We keep getting the same call from utilities that run 10 kV overhead lines with covered conductors. Lightning hits, the arc can't walk along the covering, and it burns the conductor through at the post. I want a line post surge arrester: one unit that carries the conductor like the present post insulator and has a surge arrester with an open spark gap in series. A hit should leave the conductor whole and not trip the line. If the arrester dies, the line should stay in service until a crew comes.

The line runs at 12 kV at most, 50 Hz. During an earth fault, all of that can stand between a sound phase and earth. Limit a 5 kA (8/20) surge to 40 kV. The rest of the line is rated 75 kV impulse. Creepage is at least 31 mm per kV of the 12. The conductor, bared at the post, is 10 to 28 mm thick and may leave up to 10 degrees off straight on each side. It has to sit 250 to 350 mm above the crossarm and take 4 kN sideways. The crossarm has a 22 mm hole for an M20 stud 45 to 55 mm long. Weather is -40 to +40 C, rain, and 10 mm of ice. If a unit fails on a 16 kA fault lasting 0.2 s, no heavy pieces may fly. Keep it under 5 kg, since one fitter carries it up, and let them lay the conductor in without taking any part off.

We'll make 20,000 a year, at a middle price: utilities compare, but they pay for fewer call-outs. We're a line hardware and insulator shop. There's money for one large mould, and we can't make the arrester's active elements, so those have to be stock sizes.

**Design reasoning**

**What the line asks of the stack**

The conductor's voltage sets the varistors first. In an earth fault a sound phase stands at 12 kV, which peaks at 12 x 1.41 = 17 kV. After a surge the stack must stop conducting against that peak, or the arc never goes out. A stock zinc oxide disc, 34 mm across and 20 thick, gives 4.8 kV at 1 mA and 9 kV at 5 kA. Three discs reach only 14.4 kV and would keep conducting. Five would let 45 kV through, over the 40 allowed. Four give 19.2 and 36 kV, so the stack is four discs, 80 mm tall.

**Where the gap goes**

The post needs an insulating section between conductor and stack, with the spark gap beside it. My first idea is to give that section the full creepage, 31 x 12 = 372 mm. A section with one shed has about 165 mm. The missing 207 takes two more sheds, about 60 mm of height, and lifts the conductor from 299 to about 359 mm, past the limit. So I keep one shed there and let the rubber over the varistors supply the rest. The total is about 600 mm. The price is that only 165 mm lies ahead of the stack, and that is all that holds the line if the stack fails short.

From the crossarm up, the order is stud, base fitting, varistor stack, a steel middle electrode, a solid insulating rod, and the head with its clamp. The arcing electrodes are carried by the middle electrode, so any spark from the conductor to them drains through the varistors.

A plain horn on each side would be the simplest arcing electrode. With its tip 217 mm out and the conductor 10 degrees off, the conductor passes 38 mm to one side and a 79 mm gap grows to about 87. A D-shaped ring 110 mm wide stays under the conductor, and the gap changes by about 2 mm. The arms kink up 8 degrees toward the conductor near their tips, so the ring's far bow is the nearest point. The arc then burns some 140 mm outside the sheds. The way from the head round the last shed to an arm is 93 mm, longer than the gap.

**Carrying 4 kN past a stack of ceramic**

Ring-shaped varistors on one long rod would carry the load, but after a failure only rubber would hold the fragments. I put solid discs inside a glass-epoxy tube that is itself the post. The sleeve is 52 mm outside and 36 inside. At its vent grooves it sees about 800 Nm on 9,000 mm³, or 90 MPa. Two blind grooves, 32 x 6 mm, leave a 1 mm skin that bursts first if the stack fails.

The upper section is a 30 mm pultruded rod: 4 kN x 117 mm = 469 Nm on 2,650 mm³, or 177 MPa. The electrode is cupped round the rod's lower end and touches it only from the cup's floor down. That leaves 69 mm of rod between metal and metal, where a plain socket at the lip would leave 32.

The electrode's thread root is the thin place in the steel. With 35.3 mm outside and 30 inside, it has 242 MPa if the rod inside helps with nothing. S355 bar this thick yields at about 335.

The varistors carry none of this. Pairs of disc springs at both ends press them together with about 3.6 kN, and 1 mm of silicone gel surrounds them. A screw plug closes the sleeve. It is turned 190 degrees past first touch, which on a 3 mm pitch closes the four springs by 1.6 mm. Disc heights vary, and the plug takes up 2 mm either way. The base fitting moves with it. Its barrel is plain where the rubber will end, and the crimping dies are set to stop short of that place, so one mould fits every unit.

**Clamp and rings**

The conductor lies in a V groove in the head under a forged keeper with two M8 bolts. One keeper hole is an open slot. With the bolts backed off, the keeper swings aside about the other bolt. One jaw takes 16 to 28 mm; turned over, the keeper takes 10 to 16. The bolts are stainless, so that no iron ring closes round the conductor.

The thickest conductor sets the bolts' length. The keeper must rise 19 mm to swing back over 28 mm. With 6 mm of keeper and a slack spring washer 4 mm high, bolts 28 mm long would then be out of their threads, so they are M8x35. The price is that they stand about 8 mm out of the dome when the clamp is empty. The bolts' pull sets the keeper's crown: 6.25 kN x 23 mm = 144 Nm at the set 10 Nm. A crown 6.5 mm thick would have about 670 MPa, and tempered C45 yields at about 490. The jaw is therefore only 4 mm deep, which leaves 8.5 mm of crown: 144 Nm on 368 mm³, or 390 MPa.

The ring set can't go through the housing mould, and welding it on later would burn the rubber. So two stainless half bands clamp on a bare belt of the electrode with M4 screws. The fitter slackens them to turn the rings into line; they are drawn across the groove.

**Making 20,000 a year**

- The base fitting is drop forged in S355 and then turned, which asks for draft and machining stock. The head is sand cast steel, because its groove and dome come nearly free in a pattern. Both are galvanised.
- The electrode and plug are turned from bar. Rod and sleeve are sawn from bought stock and machined at the ends.
- The housing is silicone injected round the closed core in a mould that parts along the axis. Porcelain would shatter when a stack fails.
- Pressure plates, half bands and arms are blanked; lugs are sawn from bar; rings are bent from 5 mm rod.
- Varistors, disc springs, bolts, washers, screws and nuts are bought.

The core is built on its head. Rod, head and electrode are crimped together, and the sleeve is screwed on with epoxy. Springs, plates and discs drop in, then the plug, then the gel. A fifth disc spring goes on as the contact to the base, which is pressed home and crimped over the plug. The housing is moulded next. The welded ring sets, keeper and bolts come last.

**Check against the brief**

- 40 kV at 5 kA: met, 36 kV.
- Arc goes out against 12 kV: met on paper, 19.2 kV against a 17 kV peak; to be tested with hot discs.
- Conductor whole after a hit: not shown. It must be bared out past the rings, about 220 mm each way, and what the arc does to it there is to be tested.
- 75 kV impulse: to be tested. At 5 to 8 kV per cm, the gap should fire at 40 to 63 kV.
- Creepage of 372 mm: missed. From head to base it is about 600, but the upper 165 bears most of the voltage, 165 / 12 = 14 mm per kV. Before release, more and wider sheds there must add 207 mm within the 49 mm of height left, and the rings must rise as far as the conductor does, to keep the 79 mm gap. The electrode then needs a larger thread, as 4 kN x 49 mm on 2,070 mm³ adds 95 MPa to its 242, just past yield.
- Line stays in service on a dead unit: to be tested wet, with the upper section alone, once it has those sheds. Whether a burst sleeve still carries the conductor is to be tested too.
- Conductors of 10 to 28 mm: met. At 28 mm the bolts still hold nearly 12 mm of thread.
- 10 degrees off straight: met for the gap sideways, 79 to about 81 mm. The thickest conductors press on the groove's mouths there, which is to be tested. Leaving 10 degrees downward, a conductor would come up to 38 mm nearer the ring and leave 41, which may fire at 20 kV. The buyer must say how steeply it can leave, and the rings be set to suit.
- Seat height: met, 299 mm, give or take 2. The new sheds may lift it to 348.
- 4 kN sideways: met on stress for the steel at the present height. Besides the figures above, the base barrel has 123 MPa and the stud 170 (1,197 Nm over 28.8 mm, on 245 mm²). For rod and sleeve the makers' long-term bending strengths are still needed; the new sheds may raise the rod's 177 MPa to 251. The crimps are to be tested.
- Crossarm: met, M20 stud 48 mm long.
- -40 to +40 C: the stack's length changes by under 0.1 mm against 1.6 of spring travel; the seals are to be tested.
- 10 mm of ice: met for strength, about 31 MPa in an arm; sparkover and creepage in rain and under ice are to be tested.
- 16 kA failure: missed. The 30 mm² arm would burn off at the full current, and the unit is then replaced whole. The ring would drop hot, so before release both need a section, still to be worked out, that lasts the 0.2 s. Whether the stack vents without throwing pieces is to be tested.
- Under 5 kg: to be weighed again. It is 4.1 kg now, and the longer upper section and the thicker arms and rings may add 0.87 kg at most.
- Conductor laid in with nothing removed: met, with the keeper turned over beforehand for thin ones. For 28 mm the keeper must swing about 150 degrees aside, as at 90 it leaves only 22 mm beside the other bolt's head. While it swings back over 28 mm, the bolt it turns on holds 35 - 10 - 19 = 6 mm of thread, and the other, three turns further out, 2 mm.
- One large mould and stock active elements: met.
- Middle price: not costed, which must be done before release.

Two more weak spots stay open. The arms are no handles: about 11 N on a ring's tip starts to bend one (10 mm³, 187 mm of lever, 205 MPa). The thicker ones must stand a fitter's grip as well. The keeper's crown has about 390 MPa at the set 10 Nm and yields near 12.5 Nm, which a spanner easily passes, so the fitter needs a torque wrench. That assumes a torque factor of 0.2; a slicker grease, at 0.15, gives 8.3 kN a bolt and about 520 MPa, past yield. So the pull has to be measured with the chosen grease, and the torque set by it.

The model has none of the changes still called for above: it has the single upper shed, the rings at their present height, the smaller electrode thread, and the thin arms and rings.

design.py (build123d, millimetres) builds the pieces and their assembly, and ends with product, the parts list, where each made piece names the folder of its shop programs. Its other words: bodies: what moves as one, the first standing still; joins: how the copies of a body hold; joints: a tree, each at 0 in the pose drawn; after: joints that move first; holds_by: the pair that keeps a setting, or hand, or load; stops: copies that meet at the end of a range; followers: pushed along until they touch; order: each copy with the way it comes from, and how far; show: about six seconds of the product at work; stands: false if it is held, hung or bolted down; mounted: what a wall, door or bench holds; set: formed after fitting; comes_out: pulls right out; in_place: wound, tied or threaded where it sits; yearly: how many are made in a year; spec: the ratings, loads, sizes and flows of such a product; turn: leaves its place by turning; tools: tool points with their payload.

FILE: design.py
"""10 kV polymer line surge arrester with a series air gap, post type. It stands stud up; in service the head is on top.

A surge jumps 79 mm from the conductor, bared there, to an arcing ring, and runs through arm, band, middle electrode,
varistors (19 kV at 1 mA, 36 kV at 5 kA), screw plug and base fitting to the earthed crossarm.
Core rod and stack sleeve carry the line; the varistors float in the sleeve between disc springs.
"""
from math import asin, cos, degrees, radians, tan

from build123d import *


# Core rod: 69 mm of it insulate the head from the electrode
ROD_D = 30  # 180 MPa at 4 kN across the head; the bores round it are drawn as crimped
ROD_Z = 40
ROD_L = 140
ROD_CHAMFER = 1

# Both end fittings and the middle electrode
BARREL_EDGE = 2
SEAL_W, SEAL_DEPTH = 2, 1  # grooves that key the rubber
SEAL_AT = (4, 8)  # from the mouth, on a lip that is not crimped
LEAD_IN = 0.5
CRIMP_PLAY = 0.08  # on the bores, until they are crimped

# Base fitting
BARREL_D = 60
SHOULDER_Z = 322
SHOULDER_EDGE = 1.2
STUD_D, STUD_PITCH, STUD_L = 20, 2.5, 48  # ISO 261 M20, for a crossarm hole of 22 and a galvanised nut to ISO 10684
STUD_CHAMFER, STUD_ROOT = 1.6, 0.8
RIBS, RIB_W, RIB_H = 8, 3.5, 0.25  # they rise between the crimping dies
BASE_CRIMP = 0.2  # the dies take this off the bare barrel's diameter, with 600 kN
BASE_H, BASE_SOCKET, BASE_EDGE = 82, 68, 1

# Conductor clamp: for 16 to 28 as drawn, and 10 to 16 with the keeper turned over
BOLT_D, BOLT_PITCH, BOLT_AF, BOLT_HEAD = 8, 1.25, 13, 5.3  # ISO 4017 M8, greased, 10 Nm; stainless, so that no iron ring closes round the line
BOLT_L = 35  # the keeper swings over the thickest conductor with both bolts still in their threads; in the empty clamp the tips stand 8 mm out of the dome
BOLT_X = 23
LOCK_D, LOCK_W, LOCK_T = 14.8, 3, 2  # DIN 127 B M8, drawn pressed flat
KEEPER_L, KEEPER_W, KEEPER_T = 64, 32, 6
KEEPER_HOLE, KEEPER_SLOT = 9, 25  # one hole opens sideways, by so many degrees about the other
KEEPER_DRAFT, KEEPER_EDGE, KEEPER_FILLET = 5, 1.5, 3
HUMP_FOOT, HUMP_TOP, HUMP_H = 29, 13, 7.3
JAW_R, JAW_DEPTH = 14, 4  # shallow, which leaves a crown of 8.5 mm: 390 MPa with both bolts at 10 Nm
BACK_JAW_R, BACK_JAW_DEPTH = 9, 0.8  # for thin conductors
KEEPER_TRAVEL, KEEPER_SWING = 13, 90  # as shown; a conductor of 28 needs about 150 degrees to pass

# Head fitting
FACE_Z = BOLT_HEAD + LOCK_T + KEEPER_T
HEAD_D, HEAD_FACE_D, RIM_H = 66, 64.5, 11
NECK_D, NECK_FILLET = 35, 5
DOME_H, DOME_R = 21.5, 45
FLARE_H = (26, 29)  # from the neck out to the barrel
HEAD_BARREL_D, HEAD_H = 38, 58  # slim, so that the way round the last shed is 93 mm, well over the gap
GROOVE_W, GROOVE_DEPTH, GROOVE_R, GROOVE_FLANK, GROOVE_DRAFT = 30, 9.5, 5, 52, 2
VEE_L, VEE_SLOPE, MOUTH_SLOPE = 24, 20, 5  # under the keeper the floor is a V that centres the conductor

# Band, arms and arcing rings
SEAT_D, SEAT_W = 53, 10.5  # the electrode's belt, free of rubber and greased against the weather
SEAT_PLAY = 0.04  # comes off the electrode; the band screws take it up
BAND_Z, BAND_W, BAND_T = 119, 10, 3
BAND_SPLIT, BAND_GAP = 45, 3  # degrees from the arms to the slits, which stay open when tight
LUG_L, LUG_HOLE, LUG_EDGE = 12, 4.5, 4.5
LUG_RAKE = 15  # the lug lies along the band, so that the screw pulls nearly in line with it
SCREW_X = 33.5
SCREW_D, SCREW_L, SCREW_HEAD_D, SCREW_KEY = 4, 35, 7, 3  # ISO 4762 M4x35; 1 Nm pulls 1250 N
NUT_AF, NUT_HEX_H, NUT_H = 7, 3.2, 5  # ISO 10511 M4
ARM_W, ARM_T, ARM_Z = 15, 2, 116  # bears ice and wind, but is no handle
KINK_X, KINK_ANGLE, KINK_R = 135, 8, 2  # the arm's tip leans the ring toward the conductor, and is set there to a gauge
TIP_L = 20
RING_R, RING_CORNER, RING_WIRE = 52.5, 7.5, 5
RING_BUTT = 0.4  # root gap, shut by the weld to the arm; the beads are left off

# Housing
HOUSING_Z = (53, 278)
CUFF_D, CUFF_H = 44, 7  # a cone that sheds the rain from the head's seal
TRUNK_Z = (89, 237)
TRUNK_D, COLLAR_D = 59, 67.5
BEAD_D, BEAD_H, BEAD_EDGE = 70.5, 4, 1.4
SHED_D = (150, 126, 150, 126, 150)
SHED_Z, SHED_PITCH = 105, 30
SHED_RIM, SHED_EDGE, SHED_ROOT = 2.2, 1, 4
SHED_SLOPE, SHED_DRAFT = 6, 1  # the weather side, the sheltered side
SEAM_W, SEAM_H = 0.6, 0.2  # the mould's parting line

# Middle electrode
SEAT_AT, HUB_H, ELECTRODE_H = 16, 41, 80  # from the cup's lip
CUP_D, CUP_H = 44, 37  # the rod meets metal only at its floor; its wall is not primed, so that the rubber in it shrinks onto the rod
PASSAGES, PASSAGE_D, PASSAGE_AT = 4, 4, 34  # rubber and air run through the cup's wall, behind the seals
THREAD_D, THREAD_PITCH, THREAD_CHAMFER = 39, 3, 1.5  # ISO 261 M39x3, on electrode, sleeve and plug
SPIGOT_D, SPIGOT_THREAD = 35.7, 18  # crimped beyond the thread

# Varistor stack
BLOCKS, BLOCK_D, BLOCK_H = 4, 34, 20
PLATE_T = 3
SPRING_D, SPRING_BORE, SPRING_T, SPRING_H = 35.5, 18.3, 2, 2.4  # DIN 2093 A 35.5: 2.8 high when free, 3570 N as fitted
SLEEVE_D, SLEEVE_BORE, SLEEVE_L = 52, 36, 160  # at 4 kN across the head: 90 MPa, and 0.4 degrees of bend along the stack
SLEEVE_THREADS, SLEEVE_RELIEFS, RELIEF_D = (22, 26), (5, 1), 39.4  # depths at the electrode's end and the plug's
VENT_W, VENT_L, VENT_AT, VENT_SKIN = 6, 32, 64, 1  # two grooves; their skin keeps the rubber out, and bursts if the stack fails
PLUG_H, BOSS_D, BOSS_H, PILOT_D = 25, 22, 2, 18  # the plug takes up 2 mm either way in the stack's height, and backs the base's crimp
PORT_D, PORT_CIRCLE = 4, 27  # two holes for a pin spanner, and then for the gel

# Places that follow from the sizes above
ELECTRODE_Z = BAND_Z - SEAT_AT
ELECTRODE_SEALS = [*SEAL_AT, *[2 * SEAT_AT - at for at in SEAL_AT]]
ELECTRODE_SOCKET = ROD_Z + ROD_L - ELECTRODE_Z
HEAD_SOCKET = FACE_Z + HEAD_H - ROD_Z
SLEEVE_Z = ELECTRODE_Z + HUB_H
STACK_Z = ELECTRODE_Z + ELECTRODE_H + 2 * SPRING_H + PLATE_T
STACK_H = BLOCKS * BLOCK_H
SPRING_Z = (STACK_Z - PLATE_T - SPRING_H, STACK_Z + STACK_H + PLATE_T + SPRING_H)  # where the large rims of each pair meet
PLUG_Z = SPRING_Z[1] + SPRING_H + BOSS_H
BASE_Z = SHOULDER_Z - BASE_H
BASE_COVERED = HOUSING_Z[1] - BASE_Z
BAND_R = SEAT_D / 2 + BAND_T
BAND_END = degrees(asin(BAND_GAP / 2 / BAND_R))
LUG_Y = (BAND_GAP + LUG_L) / 2
LUG_FOOT = BAND_R / cos(radians(LUG_RAKE)) - LUG_Y * tan(radians(LUG_RAKE)) - SCREW_X
BEND_R = KINK_R + ARM_T / 2
RING_PLACE = Pos(KINK_X, 0, ARM_Z - BEND_R) * Rot(Y=KINK_ANGLE) * Pos(TIP_L + RING_WIRE / 2, 0, BEND_R)

ON_FLOOR = (Align.CENTER, Align.CENTER, Align.MIN)


def corners(sketch, *points):
    """The sketch's vertices at these points."""
    return [sketch.vertices().sort_by_distance((*point, 0))[0] for point in points]


def radial_planes(d, count, z):
    """Evenly round a cylinder's skin, facing outward."""
    return [Plane(Rot(Z=360 * k / count) * Pos(d / 2, 0, z) * Rot(Y=90)) for k in range(count)]


def base_barrel():
    bore, barrel, top = SLEEVE_D / 2, BARREL_D / 2, BASE_H + STUD_L
    with BuildPart() as base:
        with BuildSketch(Plane.XZ) as section:
            Polygon((0, BASE_SOCKET), (bore, BASE_SOCKET), (bore, 0), (barrel, 0),
                    (barrel, BASE_H), (STUD_D / 2, BASE_H), (STUD_D / 2, top), (0, top), align=None)
            fillet(corners(section, (barrel, 0)), BASE_EDGE)
            fillet(corners(section, (barrel, BASE_H)), SHOULDER_EDGE)
            fillet(corners(section, (STUD_D / 2, BASE_H)), STUD_ROOT)
            chamfer(corners(section, (STUD_D / 2, top)), STUD_CHAMFER)
            chamfer(corners(section, (bore, 0)), LEAD_IN)
            with Locations([(barrel, at) for at in SEAL_AT]):
                Rectangle(2 * SEAL_DEPTH, SEAL_W, mode=Mode.SUBTRACT)
        revolve(axis=Axis.Z)
    return base.part


def make_base_fitting():
    length = BASE_H - BASE_COVERED - SHOULDER_EDGE
    with BuildPart() as base:
        with Locations((0, 0, BASE_COVERED)):  # the crimp's ridges, which run out at both ends
            Cylinder(BARREL_D / 2 + RIB_H, length, align=ON_FLOOR)
        chamfer(base.edges().filter_by(GeomType.CIRCLE), SHOULDER_EDGE)
        with BuildSketch(Plane.XY.offset(BASE_COVERED)):
            with PolarLocations(BARREL_D / 2, RIBS):
                Trapezoid(RIB_W + 8 * RIB_H, 4 * RIB_H, 30, rotation=-90)
        extrude(amount=length, mode=Mode.INTERSECT)
        add(base_barrel())
    return base.part


def make_head_fitting():
    bore, barrel, neck = ROD_D / 2, HEAD_BARREL_D / 2, NECK_D / 2
    with BuildPart() as head:
        with BuildSketch(Plane.XZ) as section:
            with BuildLine():
                Polyline((neck, DOME_H), (neck, FLARE_H[0]), (barrel, FLARE_H[1]), (barrel, HEAD_H), (bore, HEAD_H),
                         (bore, HEAD_H - HEAD_SOCKET), (0, HEAD_H - HEAD_SOCKET), (0, 0), (HEAD_FACE_D / 2, 0), (HEAD_D / 2, RIM_H))
                RadiusArc((HEAD_D / 2, RIM_H), (neck, DOME_H), -DOME_R)
            make_face()
            fillet(corners(section, (neck, DOME_H), (neck, FLARE_H[0])), NECK_FILLET)
            fillet(corners(section, (barrel, HEAD_H)), BARREL_EDGE)
            chamfer(corners(section, (bore, HEAD_H)), LEAD_IN)
            with Locations([(barrel, HEAD_H - at) for at in SEAL_AT]):
                Rectangle(2 * SEAL_DEPTH, SEAL_W, mode=Mode.SUBTRACT)
        revolve(axis=Axis.Z)
        add(conductor_groove(), mode=Mode.SUBTRACT)
        with GridLocations(2 * BOLT_X, 0, 2, 1):
            Cylinder(BOLT_D / 2, DOME_H + 1, align=ON_FLOOR, mode=Mode.SUBTRACT)
    return head.part


def conductor_groove():
    """The seat as cast: it deepens, and its floor flattens, from the middle toward both mouths."""
    with BuildPart() as groove:
        for y, slope in ((0, VEE_SLOPE), (VEE_L / 2, VEE_SLOPE), (HEAD_D / 2 + 1, MOUTH_SLOPE)):
            root = GROOVE_DEPTH - GROOVE_R + GROOVE_R / cos(radians(slope))
            with BuildSketch(Plane((0, -y, y * tan(radians(GROOVE_DRAFT))), (1, 0, 0), (0, -1, 0))) as section:
                with Locations((0, GROOVE_W / 2 * tan(radians(GROOVE_FLANK)))):
                    Triangle(a=HEAD_D, B=GROOVE_FLANK, C=GROOVE_FLANK, align=(Align.CENTER, Align.MAX))
                with Locations((0, root)):
                    Triangle(a=4 * HEAD_D, B=slope, C=slope, align=(Align.CENTER, Align.MAX), mode=Mode.INTERSECT)
                fillet(section.vertices().sort_by(Axis.Y)[-3:], GROOVE_R)
        loft(ruled=True)
        mirror(about=Plane.XZ)
    return groove.part


def make_middle_electrode():
    bore, cup, hub, thread, spigot = ROD_D / 2, CUP_D / 2, (SEAT_D - SEAT_PLAY) / 2, THREAD_D / 2, SPIGOT_D / 2
    step = HUB_H + SPIGOT_THREAD
    with BuildPart() as electrode:
        with BuildSketch(Plane.XZ) as section:
            Polygon((0, ELECTRODE_SOCKET), (bore, ELECTRODE_SOCKET), (bore, CUP_H), (cup, CUP_H), (cup, 0), (hub, 0), (hub, HUB_H),
                    (thread, HUB_H), (thread, step), (spigot, step + THREAD_CHAMFER), (spigot, ELECTRODE_H), (0, ELECTRODE_H), align=None)
            fillet(corners(section, (cup, 0), (hub, 0)), BARREL_EDGE)
            chamfer(corners(section, (bore, CUP_H), (spigot, ELECTRODE_H)), LEAD_IN)
            with Locations([(hub, at) for at in ELECTRODE_SEALS]):
                Rectangle(2 * SEAL_DEPTH, SEAL_W, mode=Mode.SUBTRACT)
        revolve(axis=Axis.Z)
        with Locations(radial_planes(SEAT_D, PASSAGES, PASSAGE_AT)):
            Hole(PASSAGE_D / 2, hub - bore)
    return electrode.part


def make_core_rod():
    with BuildPart() as rod:
        Cylinder(ROD_D / 2, ROD_L, align=ON_FLOOR)
        chamfer(rod.edges().filter_by(GeomType.CIRCLE), ROD_CHAMFER)
    return rod.part


def tube(outside, bore, height):
    with BuildPart() as part:
        with BuildSketch():
            Circle(outside / 2)
            Circle(bore / 2, mode=Mode.SUBTRACT)
        extrude(amount=height)
    return part.part


def make_varistor():
    with BuildPart() as block:
        Cylinder(BLOCK_D / 2, BLOCK_H, align=ON_FLOOR)
    return block.part


def make_pressure_plate():
    with BuildPart() as plate:
        Cylinder(BLOCK_D / 2, PLATE_T, align=ON_FLOOR)
    return plate.part


def make_bore_filling():
    return tube(SLEEVE_BORE, BLOCK_D, STACK_H + 2 * PLATE_T)  # the gel round the springs and in the plug's holes is left off


def make_disc_spring():
    with BuildPart() as spring:
        with BuildSketch(Plane.XZ):
            Polygon((SPRING_D / 2, 0), (SPRING_D / 2, SPRING_T), (SPRING_BORE / 2, SPRING_H), (SPRING_BORE / 2, SPRING_H - SPRING_T), align=None)
        revolve(axis=Axis.Z)
    return spring.part


def make_screw_plug():
    with BuildPart() as plug:
        Cylinder(THREAD_D / 2, PLUG_H, align=ON_FLOOR)
        chamfer(plug.edges().filter_by(GeomType.CIRCLE), THREAD_CHAMFER)
        Cylinder(BOSS_D / 2, 2 * BOSS_H)
        Cylinder(PILOT_D / 2, PLUG_H + SPRING_H, align=ON_FLOOR)  # centres the contact spring, and stops the base
        with PolarLocations(PORT_CIRCLE / 2, 2):
            Hole(PORT_D / 2)
    return plug.part


def make_stack_sleeve():
    with BuildPart() as sleeve:
        Cylinder(SLEEVE_D / 2, SLEEVE_L, align=ON_FLOOR)
        chamfer(sleeve.edges().filter_by(GeomType.CIRCLE), LEAD_IN)
        Hole(SLEEVE_BORE / 2)
        for z, thread, relief in zip((0, SLEEVE_L), SLEEVE_THREADS, SLEEVE_RELIEFS):
            with Locations((0, 0, z)):
                Cylinder(THREAD_D / 2, 2 * thread, mode=Mode.SUBTRACT)
                Cylinder(RELIEF_D / 2, 2 * relief, mode=Mode.SUBTRACT)
        with BuildSketch(*radial_planes(SLEEVE_BORE + 2 * VENT_SKIN, 2, VENT_AT)):
            SlotOverall(VENT_L, VENT_W)
        extrude(amount=SLEEVE_D / 2, mode=Mode.SUBTRACT)
    return sleeve.part


def make_core():
    """The shell of the closed core as it lies in the housing's mould."""
    with BuildPart() as core:
        add(Pos(Z=FACE_Z) * make_head_fitting())
        add(Pos(Z=ROD_Z) * make_core_rod())
        add(Pos(Z=ELECTRODE_Z) * make_middle_electrode())
        add(Pos(Z=SLEEVE_Z) * make_stack_sleeve())
        add(Pos(Z=BASE_Z) * make_base_fitting())
    return core.part


def make_housing():
    trunk, collar, bead, tip = TRUNK_D / 2, COLLAR_D / 2, BEAD_D / 2, SHED_RIM / 2
    (bottom, top), (low, high), step = HOUSING_Z, TRUNK_Z, collar - trunk
    sheds = []
    for k, d in enumerate(SHED_D):
        z, reach = SHED_Z + k * SHED_PITCH, d / 2 - trunk
        sheds += [(trunk, z - tip - reach * tan(radians(SHED_SLOPE))), (d / 2, z - tip),
                  (d / 2, z + tip), (trunk, z + tip + reach * tan(radians(SHED_DRAFT)))]
    outline = [(0, bottom - CUFF_H), (CUFF_D / 2, bottom - CUFF_H),
               (bead, bottom), (bead, bottom + BEAD_H), (collar, bottom + BEAD_H), (collar, low), (trunk, low + step), *sheds,
               (trunk, high - step), (collar, high), (collar, top - BEAD_H), (bead, top - BEAD_H), (bead, top), (0, top)]
    core = make_core()
    with BuildPart() as housing:
        with BuildSketch(Plane.XZ) as section:
            Polygon(*outline, align=None)
            fillet(corners(section, *[p for p in sheds if p[0] == trunk]), SHED_ROOT)
            fillet(corners(section, *[p for p in sheds if p[0] > trunk]), SHED_EDGE)
            fillet(corners(section, *[p for p in outline if p[0] == bead]), BEAD_EDGE)
        revolve(axis=Axis.Z)
        with BuildSketch(Plane.YZ):  # the seam
            add(section.sketch_local)
            mirror(about=Plane.YZ)
            offset(amount=SEAM_H)
        extrude(amount=SEAM_W / 2, both=True)
        with BuildSketch(Plane.XY.offset(BAND_Z)):  # the mould shuts on the electrode
            Circle(collar)
            Circle(SEAT_D / 2 - SEAL_DEPTH, mode=Mode.SUBTRACT)
        extrude(amount=SEAT_W / 2, both=True, mode=Mode.SUBTRACT)
        add(core, mode=Mode.SUBTRACT)
    return housing.solids().sort_by(SortBy.VOLUME)[-1]  # no rubber reaches the rooms inside the core


def keeper_strap(length, width):
    """The keeper's section, with a jaw on each side; its feet bear at z = 0."""
    with BuildPart() as strap:
        with BuildSketch(Plane.XZ.rotated((180, 0, 0))) as section:
            Rectangle(length, KEEPER_T, align=(Align.CENTER, Align.MIN))
            Polygon((-HUMP_FOOT / 2, KEEPER_T), (HUMP_FOOT / 2, KEEPER_T), (HUMP_TOP / 2, KEEPER_T + HUMP_H), (-HUMP_TOP / 2, KEEPER_T + HUMP_H), align=None)
            with Locations((0, JAW_DEPTH - JAW_R)):
                Circle(JAW_R, mode=Mode.SUBTRACT)
            with Locations((0, KEEPER_T + HUMP_H - BACK_JAW_DEPTH + BACK_JAW_R)):
                Circle(BACK_JAW_R, mode=Mode.SUBTRACT)
            fillet(section.vertices().filter_by_position(Axis.X, -BOLT_X, BOLT_X), KEEPER_FILLET)
        extrude(amount=width / 2, both=True)
    return strap.part


def keeper_forging():
    with BuildPart() as forging:
        with BuildSketch():
            SlotOverall(KEEPER_L, KEEPER_W)
        extrude(amount=-KEEPER_W, taper=KEEPER_DRAFT)
        add(keeper_strap(2 * KEEPER_L, 2 * KEEPER_W), mode=Mode.INTERSECT)
        back = Shell([face for face in forging.faces() if face.normal_at().Z < -0.5])
        fillet([edge for edge in back.edges() if sum(edge in face.edges() for face in back.faces()) == 1], KEEPER_EDGE)  # the back's rim
    return forging.part


def make_keeper():
    with BuildPart() as keeper:
        add(keeper_forging())
        with BuildSketch():
            with BuildLine(mode=Mode.PRIVATE):
                swing = CenterArc((BOLT_X, 0), 2 * BOLT_X, 180, KEEPER_SLOT)
            SlotArc(swing, KEEPER_HOLE)
            with Locations((BOLT_X, 0)):
                Circle(KEEPER_HOLE / 2)
        extrude(amount=KEEPER_W, both=True, mode=Mode.SUBTRACT)
    return keeper.part


def make_half_band():
    with BuildPart() as band:
        with BuildSketch(Plane.XZ.rotated((0, 0, 180 + BAND_END))):
            with Locations(((SEAT_D + BAND_T) / 2, 0)):
                Rectangle(BAND_T, BAND_W)
        revolve(axis=Axis.Z, revolution_arc=180 - 2 * BAND_END)
    return band.part


def make_band_lug():
    half = LUG_L / 2
    rake = half * tan(radians(LUG_RAKE))
    with BuildPart() as lug:
        with BuildSketch():
            Polygon((LUG_FOOT + rake, -half), (LUG_EDGE, -half), (LUG_EDGE, half), (LUG_FOOT - rake, half), align=None)
        extrude(amount=BAND_W / 2, both=True)
        with Locations(Plane.XZ):
            Hole(LUG_HOLE / 2)
    return lug.part


def make_arm():
    with BuildPart() as arm:
        with BuildLine(Plane.XZ):
            level = Line((0, 0), (KINK_X, 0))
            kink = JernArc(level @ 1, level % 1, BEND_R, -KINK_ANGLE)
            PolarLine(kink @ 1, TIP_L, direction=kink % 1)
        with BuildSketch(Plane.YZ):
            Rectangle(ARM_W, ARM_T)
        sweep()
        Hole(BAND_R)
    return arm.part


def make_arcing_ring():
    with BuildPart() as ring:
        with BuildLine():
            side = Line((0, -RING_BUTT / 2), (0, RING_CORNER - RING_R))
            first = JernArc(side @ 1, side % 1, RING_CORNER, 90)
            bow = JernArc(first @ 1, first % 1, RING_R, 180)
            second = JernArc(bow @ 1, bow % 1, RING_CORNER, 90)
            Line(second @ 1, (0, RING_BUTT / 2))
        with BuildSketch(Plane(side @ 0, z_dir=side % 0)):
            Circle(RING_WIRE / 2)
        sweep()
    return ring.part


def hexagon(flats, height):
    """A bolt's head or a nut, with its corners chamfered."""
    with BuildPart() as part:
        Cylinder(flats / 2 / cos(radians(30)), height, align=ON_FLOOR)
        chamfer(part.edges().filter_by(GeomType.CIRCLE), flats / 16)
        with BuildSketch():
            RegularPolygon(flats / 2, 6, major_radius=False)
        extrude(amount=height, mode=Mode.INTERSECT)
    return part.part


def make_keeper_bolt():
    with BuildPart() as bolt:
        with Locations((0, 0, -BOLT_L)):
            Cylinder(BOLT_D / 2, BOLT_L, align=ON_FLOOR)
        chamfer(bolt.edges().sort_by(Axis.Z)[0], BOLT_PITCH / 2)
        add(hexagon(BOLT_AF, BOLT_HEAD))
    return bolt.part


def make_spring_washer():
    with BuildPart() as washer:
        add(tube(LOCK_D, LOCK_D - 2 * LOCK_W, LOCK_T))
        with Locations(Location((LOCK_D / 2, 0, LOCK_T / 2), (30, 0, 0))):  # the slanting split
            Box(LOCK_D / 2, LOCK_T / 4, 4 * LOCK_T, mode=Mode.SUBTRACT)
    return washer.part


def make_band_screw():
    with BuildPart() as screw:
        Cylinder(SCREW_HEAD_D / 2, SCREW_D, align=ON_FLOOR)
        with Locations((0, 0, -SCREW_L)):
            Cylinder(SCREW_D / 2, SCREW_L, align=ON_FLOOR)
        with BuildSketch(Plane.XY.offset(SCREW_D)):
            RegularPolygon(SCREW_KEY / 2, 6, major_radius=False)
        extrude(amount=-SCREW_D / 2, mode=Mode.SUBTRACT)
    return screw.part


def make_band_nut():
    with BuildPart() as nut:
        add(hexagon(NUT_AF, NUT_HEX_H))
        Cylinder((NUT_AF - 1) / 2, NUT_H, align=ON_FLOOR)
        Hole(SCREW_D / 2)
    return nut.part


if __name__ == "__main__":
    varistor, spring, plate = make_varistor(), make_disc_spring(), make_pressure_plate()
    band, lug, arm, ring = make_half_band(), make_band_lug(), make_arm(), make_arcing_ring()
    screw, nut = make_band_screw(), make_band_nut()
    bolt, lock = make_keeper_bolt(), make_spring_washer()
    sides = [Rot(Z=0), Rot(Z=180)]
    halves = [side * Rot(Z=BAND_SPLIT) * Pos(Z=BAND_Z) for side in sides]
    springs = [Pos(Z=z) * Rot(X=turn) for z in SPRING_Z for turn in (180, 0)] + [Pos(Z=BASE_Z + BASE_SOCKET) * Rot(X=180)]
    assembly = Compound(children=[
        Pos(Z=BASE_Z) * make_base_fitting(),  # Base fitting-1
        Pos(Z=ROD_Z) * make_core_rod(),  # Core rod-1
        *[place * spring for place in springs],  # Disc spring
        *[Pos(Z=z) * plate for z in (STACK_Z - PLATE_T, STACK_Z + STACK_H)],  # Pressure plate
        *[Pos(Z=STACK_Z + k * BLOCK_H) * varistor for k in range(BLOCKS)],  # Varistor
        Pos(Z=PLUG_Z) * make_screw_plug(),  # Screw plug-1
        Pos(Z=STACK_Z - PLATE_T) * make_bore_filling(),  # Bore filling-1
        Pos(Z=SLEEVE_Z) * make_stack_sleeve(),  # Stack sleeve-1
        Pos(Z=ELECTRODE_Z) * make_middle_electrode(),  # Middle electrode-1
        Pos(Z=FACE_Z) * make_head_fitting(),  # Head fitting-1
        Location() * make_housing(),  # Housing-1
        *[half * band for half in halves],  # Half band
        *[side * Pos(Z=ARM_Z) * arm for side in sides],  # Arm
        *[side * RING_PLACE * ring for side in sides],  # Arcing ring
        *[half * flip * Pos(SCREW_X, LUG_Y) * lug for flip in (Rot(X=180), Rot(Z=180)) for half in halves],  # Band lug
        *[half * Pos(SCREW_X, LUG_Y + LUG_L / 2) * Rot(X=-90) * screw for half in halves],  # Band screw
        *[half * Pos(SCREW_X, -LUG_Y - LUG_L / 2) * Rot(X=90) * nut for half in halves],  # Band nut
        Pos(Z=FACE_Z) * make_keeper(),  # Keeper-1
        *[Pos(x, 0, BOLT_HEAD) * lock for x in (BOLT_X, -BOLT_X)],  # Spring washer
        *[Pos(x, 0, BOLT_HEAD) * Rot(X=180) * bolt for x in (BOLT_X, -BOLT_X)],  # Keeper bolt
    ])

UP, DOWN = [0, 0, 1], [0, 0, -1]
BOLT_OPEN = 360 * KEEPER_TRAVEL / BOLT_PITCH
BOLT_SLACK = 3 * 360  # the left bolt lets the keeper swing
BOLT_OUT = 360 * BOLT_L / BOLT_PITCH
BOLT_JOINT = {"type": "screw", "on": "post", "axis": DOWN, "pitch": BOLT_PITCH, "range": [0, BOLT_OUT], "comes_out": True}
LUGS = [f"Band lug-{k + 1}" for k in range(4)]
VARISTORS = [f"Varistor-{k + 1}" for k in range(BLOCKS)]
COLUMN = ["Pressure plate-1", *VARISTORS, "Pressure plate-2"]
STACK = ["Disc spring-1", "Disc spring-2", *COLUMN, "Disc spring-3", "Disc spring-4"]


def sleeve_thread(male, start, end):
    return {"male": male, "d": THREAD_D, "pitch": THREAD_PITCH, "from": [0, 0, start], "to": [0, 0, end]}


def ring_set_steps(k, side):
    """Half band, lugs, arm and ring are welded aside, and then laid in the seat."""
    outward = Vector(1, 0, 0).rotate(Axis.Z, side)
    welded = [{"put": [copy], "from": DOWN, "travel": 20} for copy in (f"Band lug-{k}", f"Band lug-{k + 2}", f"Arm-{k}", f"Arcing ring-{k}")]
    return [{"group": f"ring set {k}", "steps": [{"put": [f"Half band-{k}"]}, *welded]},
            {"put": [f"@ring set {k}"], "from": outward.rotate(Axis.Z, BAND_SPLIT - 90), "travel": 90}]


def band_screw_steps(k, side):
    outward = Vector(1, 0, 0).rotate(Axis.Z, side + BAND_SPLIT)
    return [{"put": [f"{piece}-{k}"], "from": outward.rotate(Axis.Z, turn), "travel": 80}
            for piece, turn in (("Band nut", 0), ("Band screw", 90))]


product = {
    "name": "10 kV polymer distribution surge arrester with series gap",
    "yearly": 20000,
    "pieces": {
        "Base fitting": {"folder": "base_fitting", "material": "structural steel S355", "finish": "zinc steel", "set": True,
                         "threads": [{"male": True, "d": STUD_D, "pitch": STUD_PITCH, "from": [0, 0, BASE_H + STUD_L], "to": [0, 0, BASE_H + 1.5 * STUD_PITCH]}]},
        "Head fitting": {"folder": "head_fitting", "material": "cast steel", "finish": "zinc steel"},
        "Middle electrode": {"folder": "middle_electrode", "material": "structural steel S355", "finish": "zinc steel",
                             "threads": [sleeve_thread(True, HUB_H + SPIGOT_THREAD, HUB_H + 1.5 * THREAD_PITCH)]},
        "Core rod": {"folder": "core_rod", "material": "pultruded GRP", "finish": "#c9c48a plastic"},
        "Pressure plate": {"folder": "pressure_plate", "material": "aluminium 5052-H32", "finish": "aluminium"},
        "Screw plug": {"folder": "screw_plug", "material": "free-cutting steel 11SMnPb30", "finish": "zinc steel", "threads": [sleeve_thread(True, 0, PLUG_H)]},
        "Bore filling": {"folder": "bore_filling", "material": "silicone gel", "finish": "white rubber"},
        "Stack sleeve": {"folder": "stack_sleeve", "material": "filament-wound GRP", "finish": "#a9b56e plastic",
                         "threads": [sleeve_thread(False, SLEEVE_RELIEFS[0], SLEEVE_THREADS[0]),
                                     sleeve_thread(False, SLEEVE_L - SLEEVE_RELIEFS[1], SLEEVE_L - SLEEVE_THREADS[1])]},
        "Housing": {"folder": "housing", "material": "silicone HTV", "finish": "#cc3d1a plastic"},
        "Half band": {"folder": "half_band", "material": "stainless steel 304", "finish": "stainless steel"},
        "Band lug": {"folder": "band_lug", "material": "stainless steel 304", "finish": "stainless steel"},
        "Arm": {"folder": "arm", "material": "stainless steel 304", "finish": "stainless steel"},
        "Arcing ring": {"folder": "arcing_ring", "material": "stainless steel 304", "finish": "stainless steel"},
        "Keeper": {"folder": "keeper", "material": "steel C45", "finish": "zinc steel"},
        "Varistor": {"bought": "ZnO varistor disc 34 x 20, 4.8 kV at 1 mA, 9 kV at 5 kA", "material": "ceramic ZnO varistor", "finish": "dark grey ceramic", "grams": 102},
        "Disc spring": {"bought": "disc spring DIN 2093 A, 35.5 x 18.3 x 2, mechanically zinc plated", "material": "spring steel 51CrV4", "finish": "zinc steel", "grams": 11.4},
        "Keeper bolt": {"bought": "ISO4017 M8x35", "material": "stainless steel 304", "finish": "stainless steel"},
        "Spring washer": {"bought": "spring lock washer M8, DIN 127 B, 8.1 x 14.8 x 2", "material": "stainless spring steel 301", "finish": "stainless steel", "grams": 1.6},
        "Band screw": {"bought": "ISO4762 M4x35", "material": "stainless steel 304", "finish": "stainless steel"},
        "Band nut": {"bought": "ISO10511 M4", "material": "stainless steel 304", "finish": "stainless steel"},
    },
    "bodies": {
        "post": ["Base fitting-1"],
        "rings": [f"{piece}-{k}" for piece in ("Half band", "Arm", "Arcing ring", "Band screw", "Band nut") for k in (1, 2)] + LUGS,
        "keeper": ["Keeper-1", "Spring washer-1"],
        "right bolt": ["Keeper bolt-1"],
        "left bolt": ["Keeper bolt-2"],
        "left washer": ["Spring washer-2"],
    },
    "joins": [
        *[[fitting, "Core rod-1", "crimp"] for fitting in ("Middle electrode-1", "Head fitting-1")],
        ["Base fitting-1", "Stack sleeve-1", "crimp"],  # over the plug; epoxy beds the rest of the socket
        ["Stack sleeve-1", "Middle electrode-1", "glue"],  # epoxy locks and seals the thread, and beds the spigot
        *[["Bore filling-1", copy, "glue"] for copy in ("Stack sleeve-1", *COLUMN)],  # the gel only clings, and carries no load
        *[["Housing-1", copy, "overmould"] for copy in ("Base fitting-1", "Stack sleeve-1", "Middle electrode-1", "Core rod-1", "Head fitting-1")],
        *[[f"Arm-{k}", copy, "weld"] for k in (1, 2) for copy in (f"Half band-{k}", f"Arcing ring-{k}")],  # TIG
        *[[lug, f"Half band-{k % 2 + 1}", "weld"] for k, lug in enumerate(LUGS)],  # TIG
    ],
    "joints": [
        # The band screws draw both halves onto the seat through the lugs, and are slackened for aiming; they have no joints of their own
        {"name": "aim", "type": "hinge", "on": "post", "moves": "rings", "at": [0, 0, BAND_Z], "axis": [0, 0, 1], "holds_by": ["Half band-1", "Middle electrode-1"]},
        {"name": "left bolt", "moves": "left bolt", "at": [-BOLT_X, 0, FACE_Z], **BOLT_JOINT},
        # The bolts are turned by turns, in any order; here the keeper follows the right one once the left is clear
        {"name": "right bolt", "moves": "right bolt", "at": [BOLT_X, 0, FACE_Z], **BOLT_JOINT, "after": {"left bolt": BOLT_OUT}},
        {"name": "keeper", "type": "turn-slide", "on": "post", "moves": "keeper", "at": [BOLT_X, 0, FACE_Z], "axis": DOWN,
         "range": {"slide": [0, BOLT_L], "turn": [0, KEEPER_SWING]}, "comes_out": True, "after": {"left bolt": BOLT_SLACK}},
        {"name": "left washer", "type": "slide", "on": "post", "moves": "left washer", "at": [-BOLT_X, 0, BOLT_HEAD], "axis": DOWN, "range": [0, BOLT_L], "comes_out": True},
    ],
    # Stud up, the keeper lies on the bolts' heads; in service a hand lifts it against them
    "followers": [{"joint": "keeper.slide", "between": ["Spring washer-1", "Keeper bolt-1"], "toward": 1},
                  {"joint": "left washer", "between": ["Spring washer-2", "Keeper bolt-2"], "toward": 1}],
    "stops": [{"joint": "left bolt", "at": 0, "between": ["Keeper bolt-2", "Spring washer-2"]}],  # the right one stops alike
    "order": [  # the core is built standing on its head
        {"put": ["Head fitting-1"]},
        *[{"put": [copy], "from": UP, "travel": SLEEVE_L} for copy in ("Core rod-1", "Middle electrode-1", "Stack sleeve-1", *STACK)],
        {"put": ["Screw plug-1"], "from": UP, "travel": SLEEVE_L},  # with epoxy, 190 degrees on from where it meets the springs
        {"put": ["Bore filling-1"], "in_place": "poured"},
        *[{"put": [copy], "from": UP, "travel": BASE_H} for copy in ("Disc spring-5", "Base fitting-1")],  # pressed home while it is crimped
        {"put": ["Housing-1"], "in_place": "poured"},  # injected in a hot mould
        *ring_set_steps(1, 0), *ring_set_steps(2, 180),
        *band_screw_steps(1, 0), *band_screw_steps(2, 180),
        *[{"put": copies, "from": DOWN, "travel": 40} for copies in (["Keeper-1"], ["Spring washer-1", "Spring washer-2"], ["Keeper bolt-1", "Keeper bolt-2"])],
    ],
    "show": [
        {"move": {"right bolt": BOLT_OPEN, "left bolt": BOLT_OPEN + BOLT_SLACK}, "seconds": 1.5},
        {"move": {"keeper.turn": KEEPER_SWING}, "seconds": 1},
        {"move": {"aim": 90}, "seconds": 1.5},  # the rings come into line with the conductor
        {"move": {"keeper.turn": 0}, "seconds": 1},
        {"move": {"right bolt": 0, "left bolt": 0}, "seconds": 1.5},
    ],
    "stands": False,
    "mounted": ["Base fitting-1"],
    "spec": {
        "mates": [["Base fitting-1", "stud M20"]],
        "swap": {"pull": DOWN, "grip": "Head fitting-1", "release": "crossarm nut", "live": False, "tools": True},
        "volts": 10000, "hz": 50, "bil_kv": 75, "watts_lost": 0.1, "grams": 4100,
        "ka": 16,  # the fault current that a failed stack vents; the nominal discharge is 5 kA
        "use": "outdoor", "celsius": [-40, 40],
        "loads": [{"on": "Head fitting-1", "newtons": 4000, "way": [1, 0, 0], "at": [0, 0, FACE_Z + GROOVE_DEPTH]},
                  {"on": "Keeper-1", "newtons": 12500, "way": DOWN, "at": [0, 0, FACE_Z - JAW_DEPTH]}],  # the conductor, with both bolts at 10 Nm
    },
}
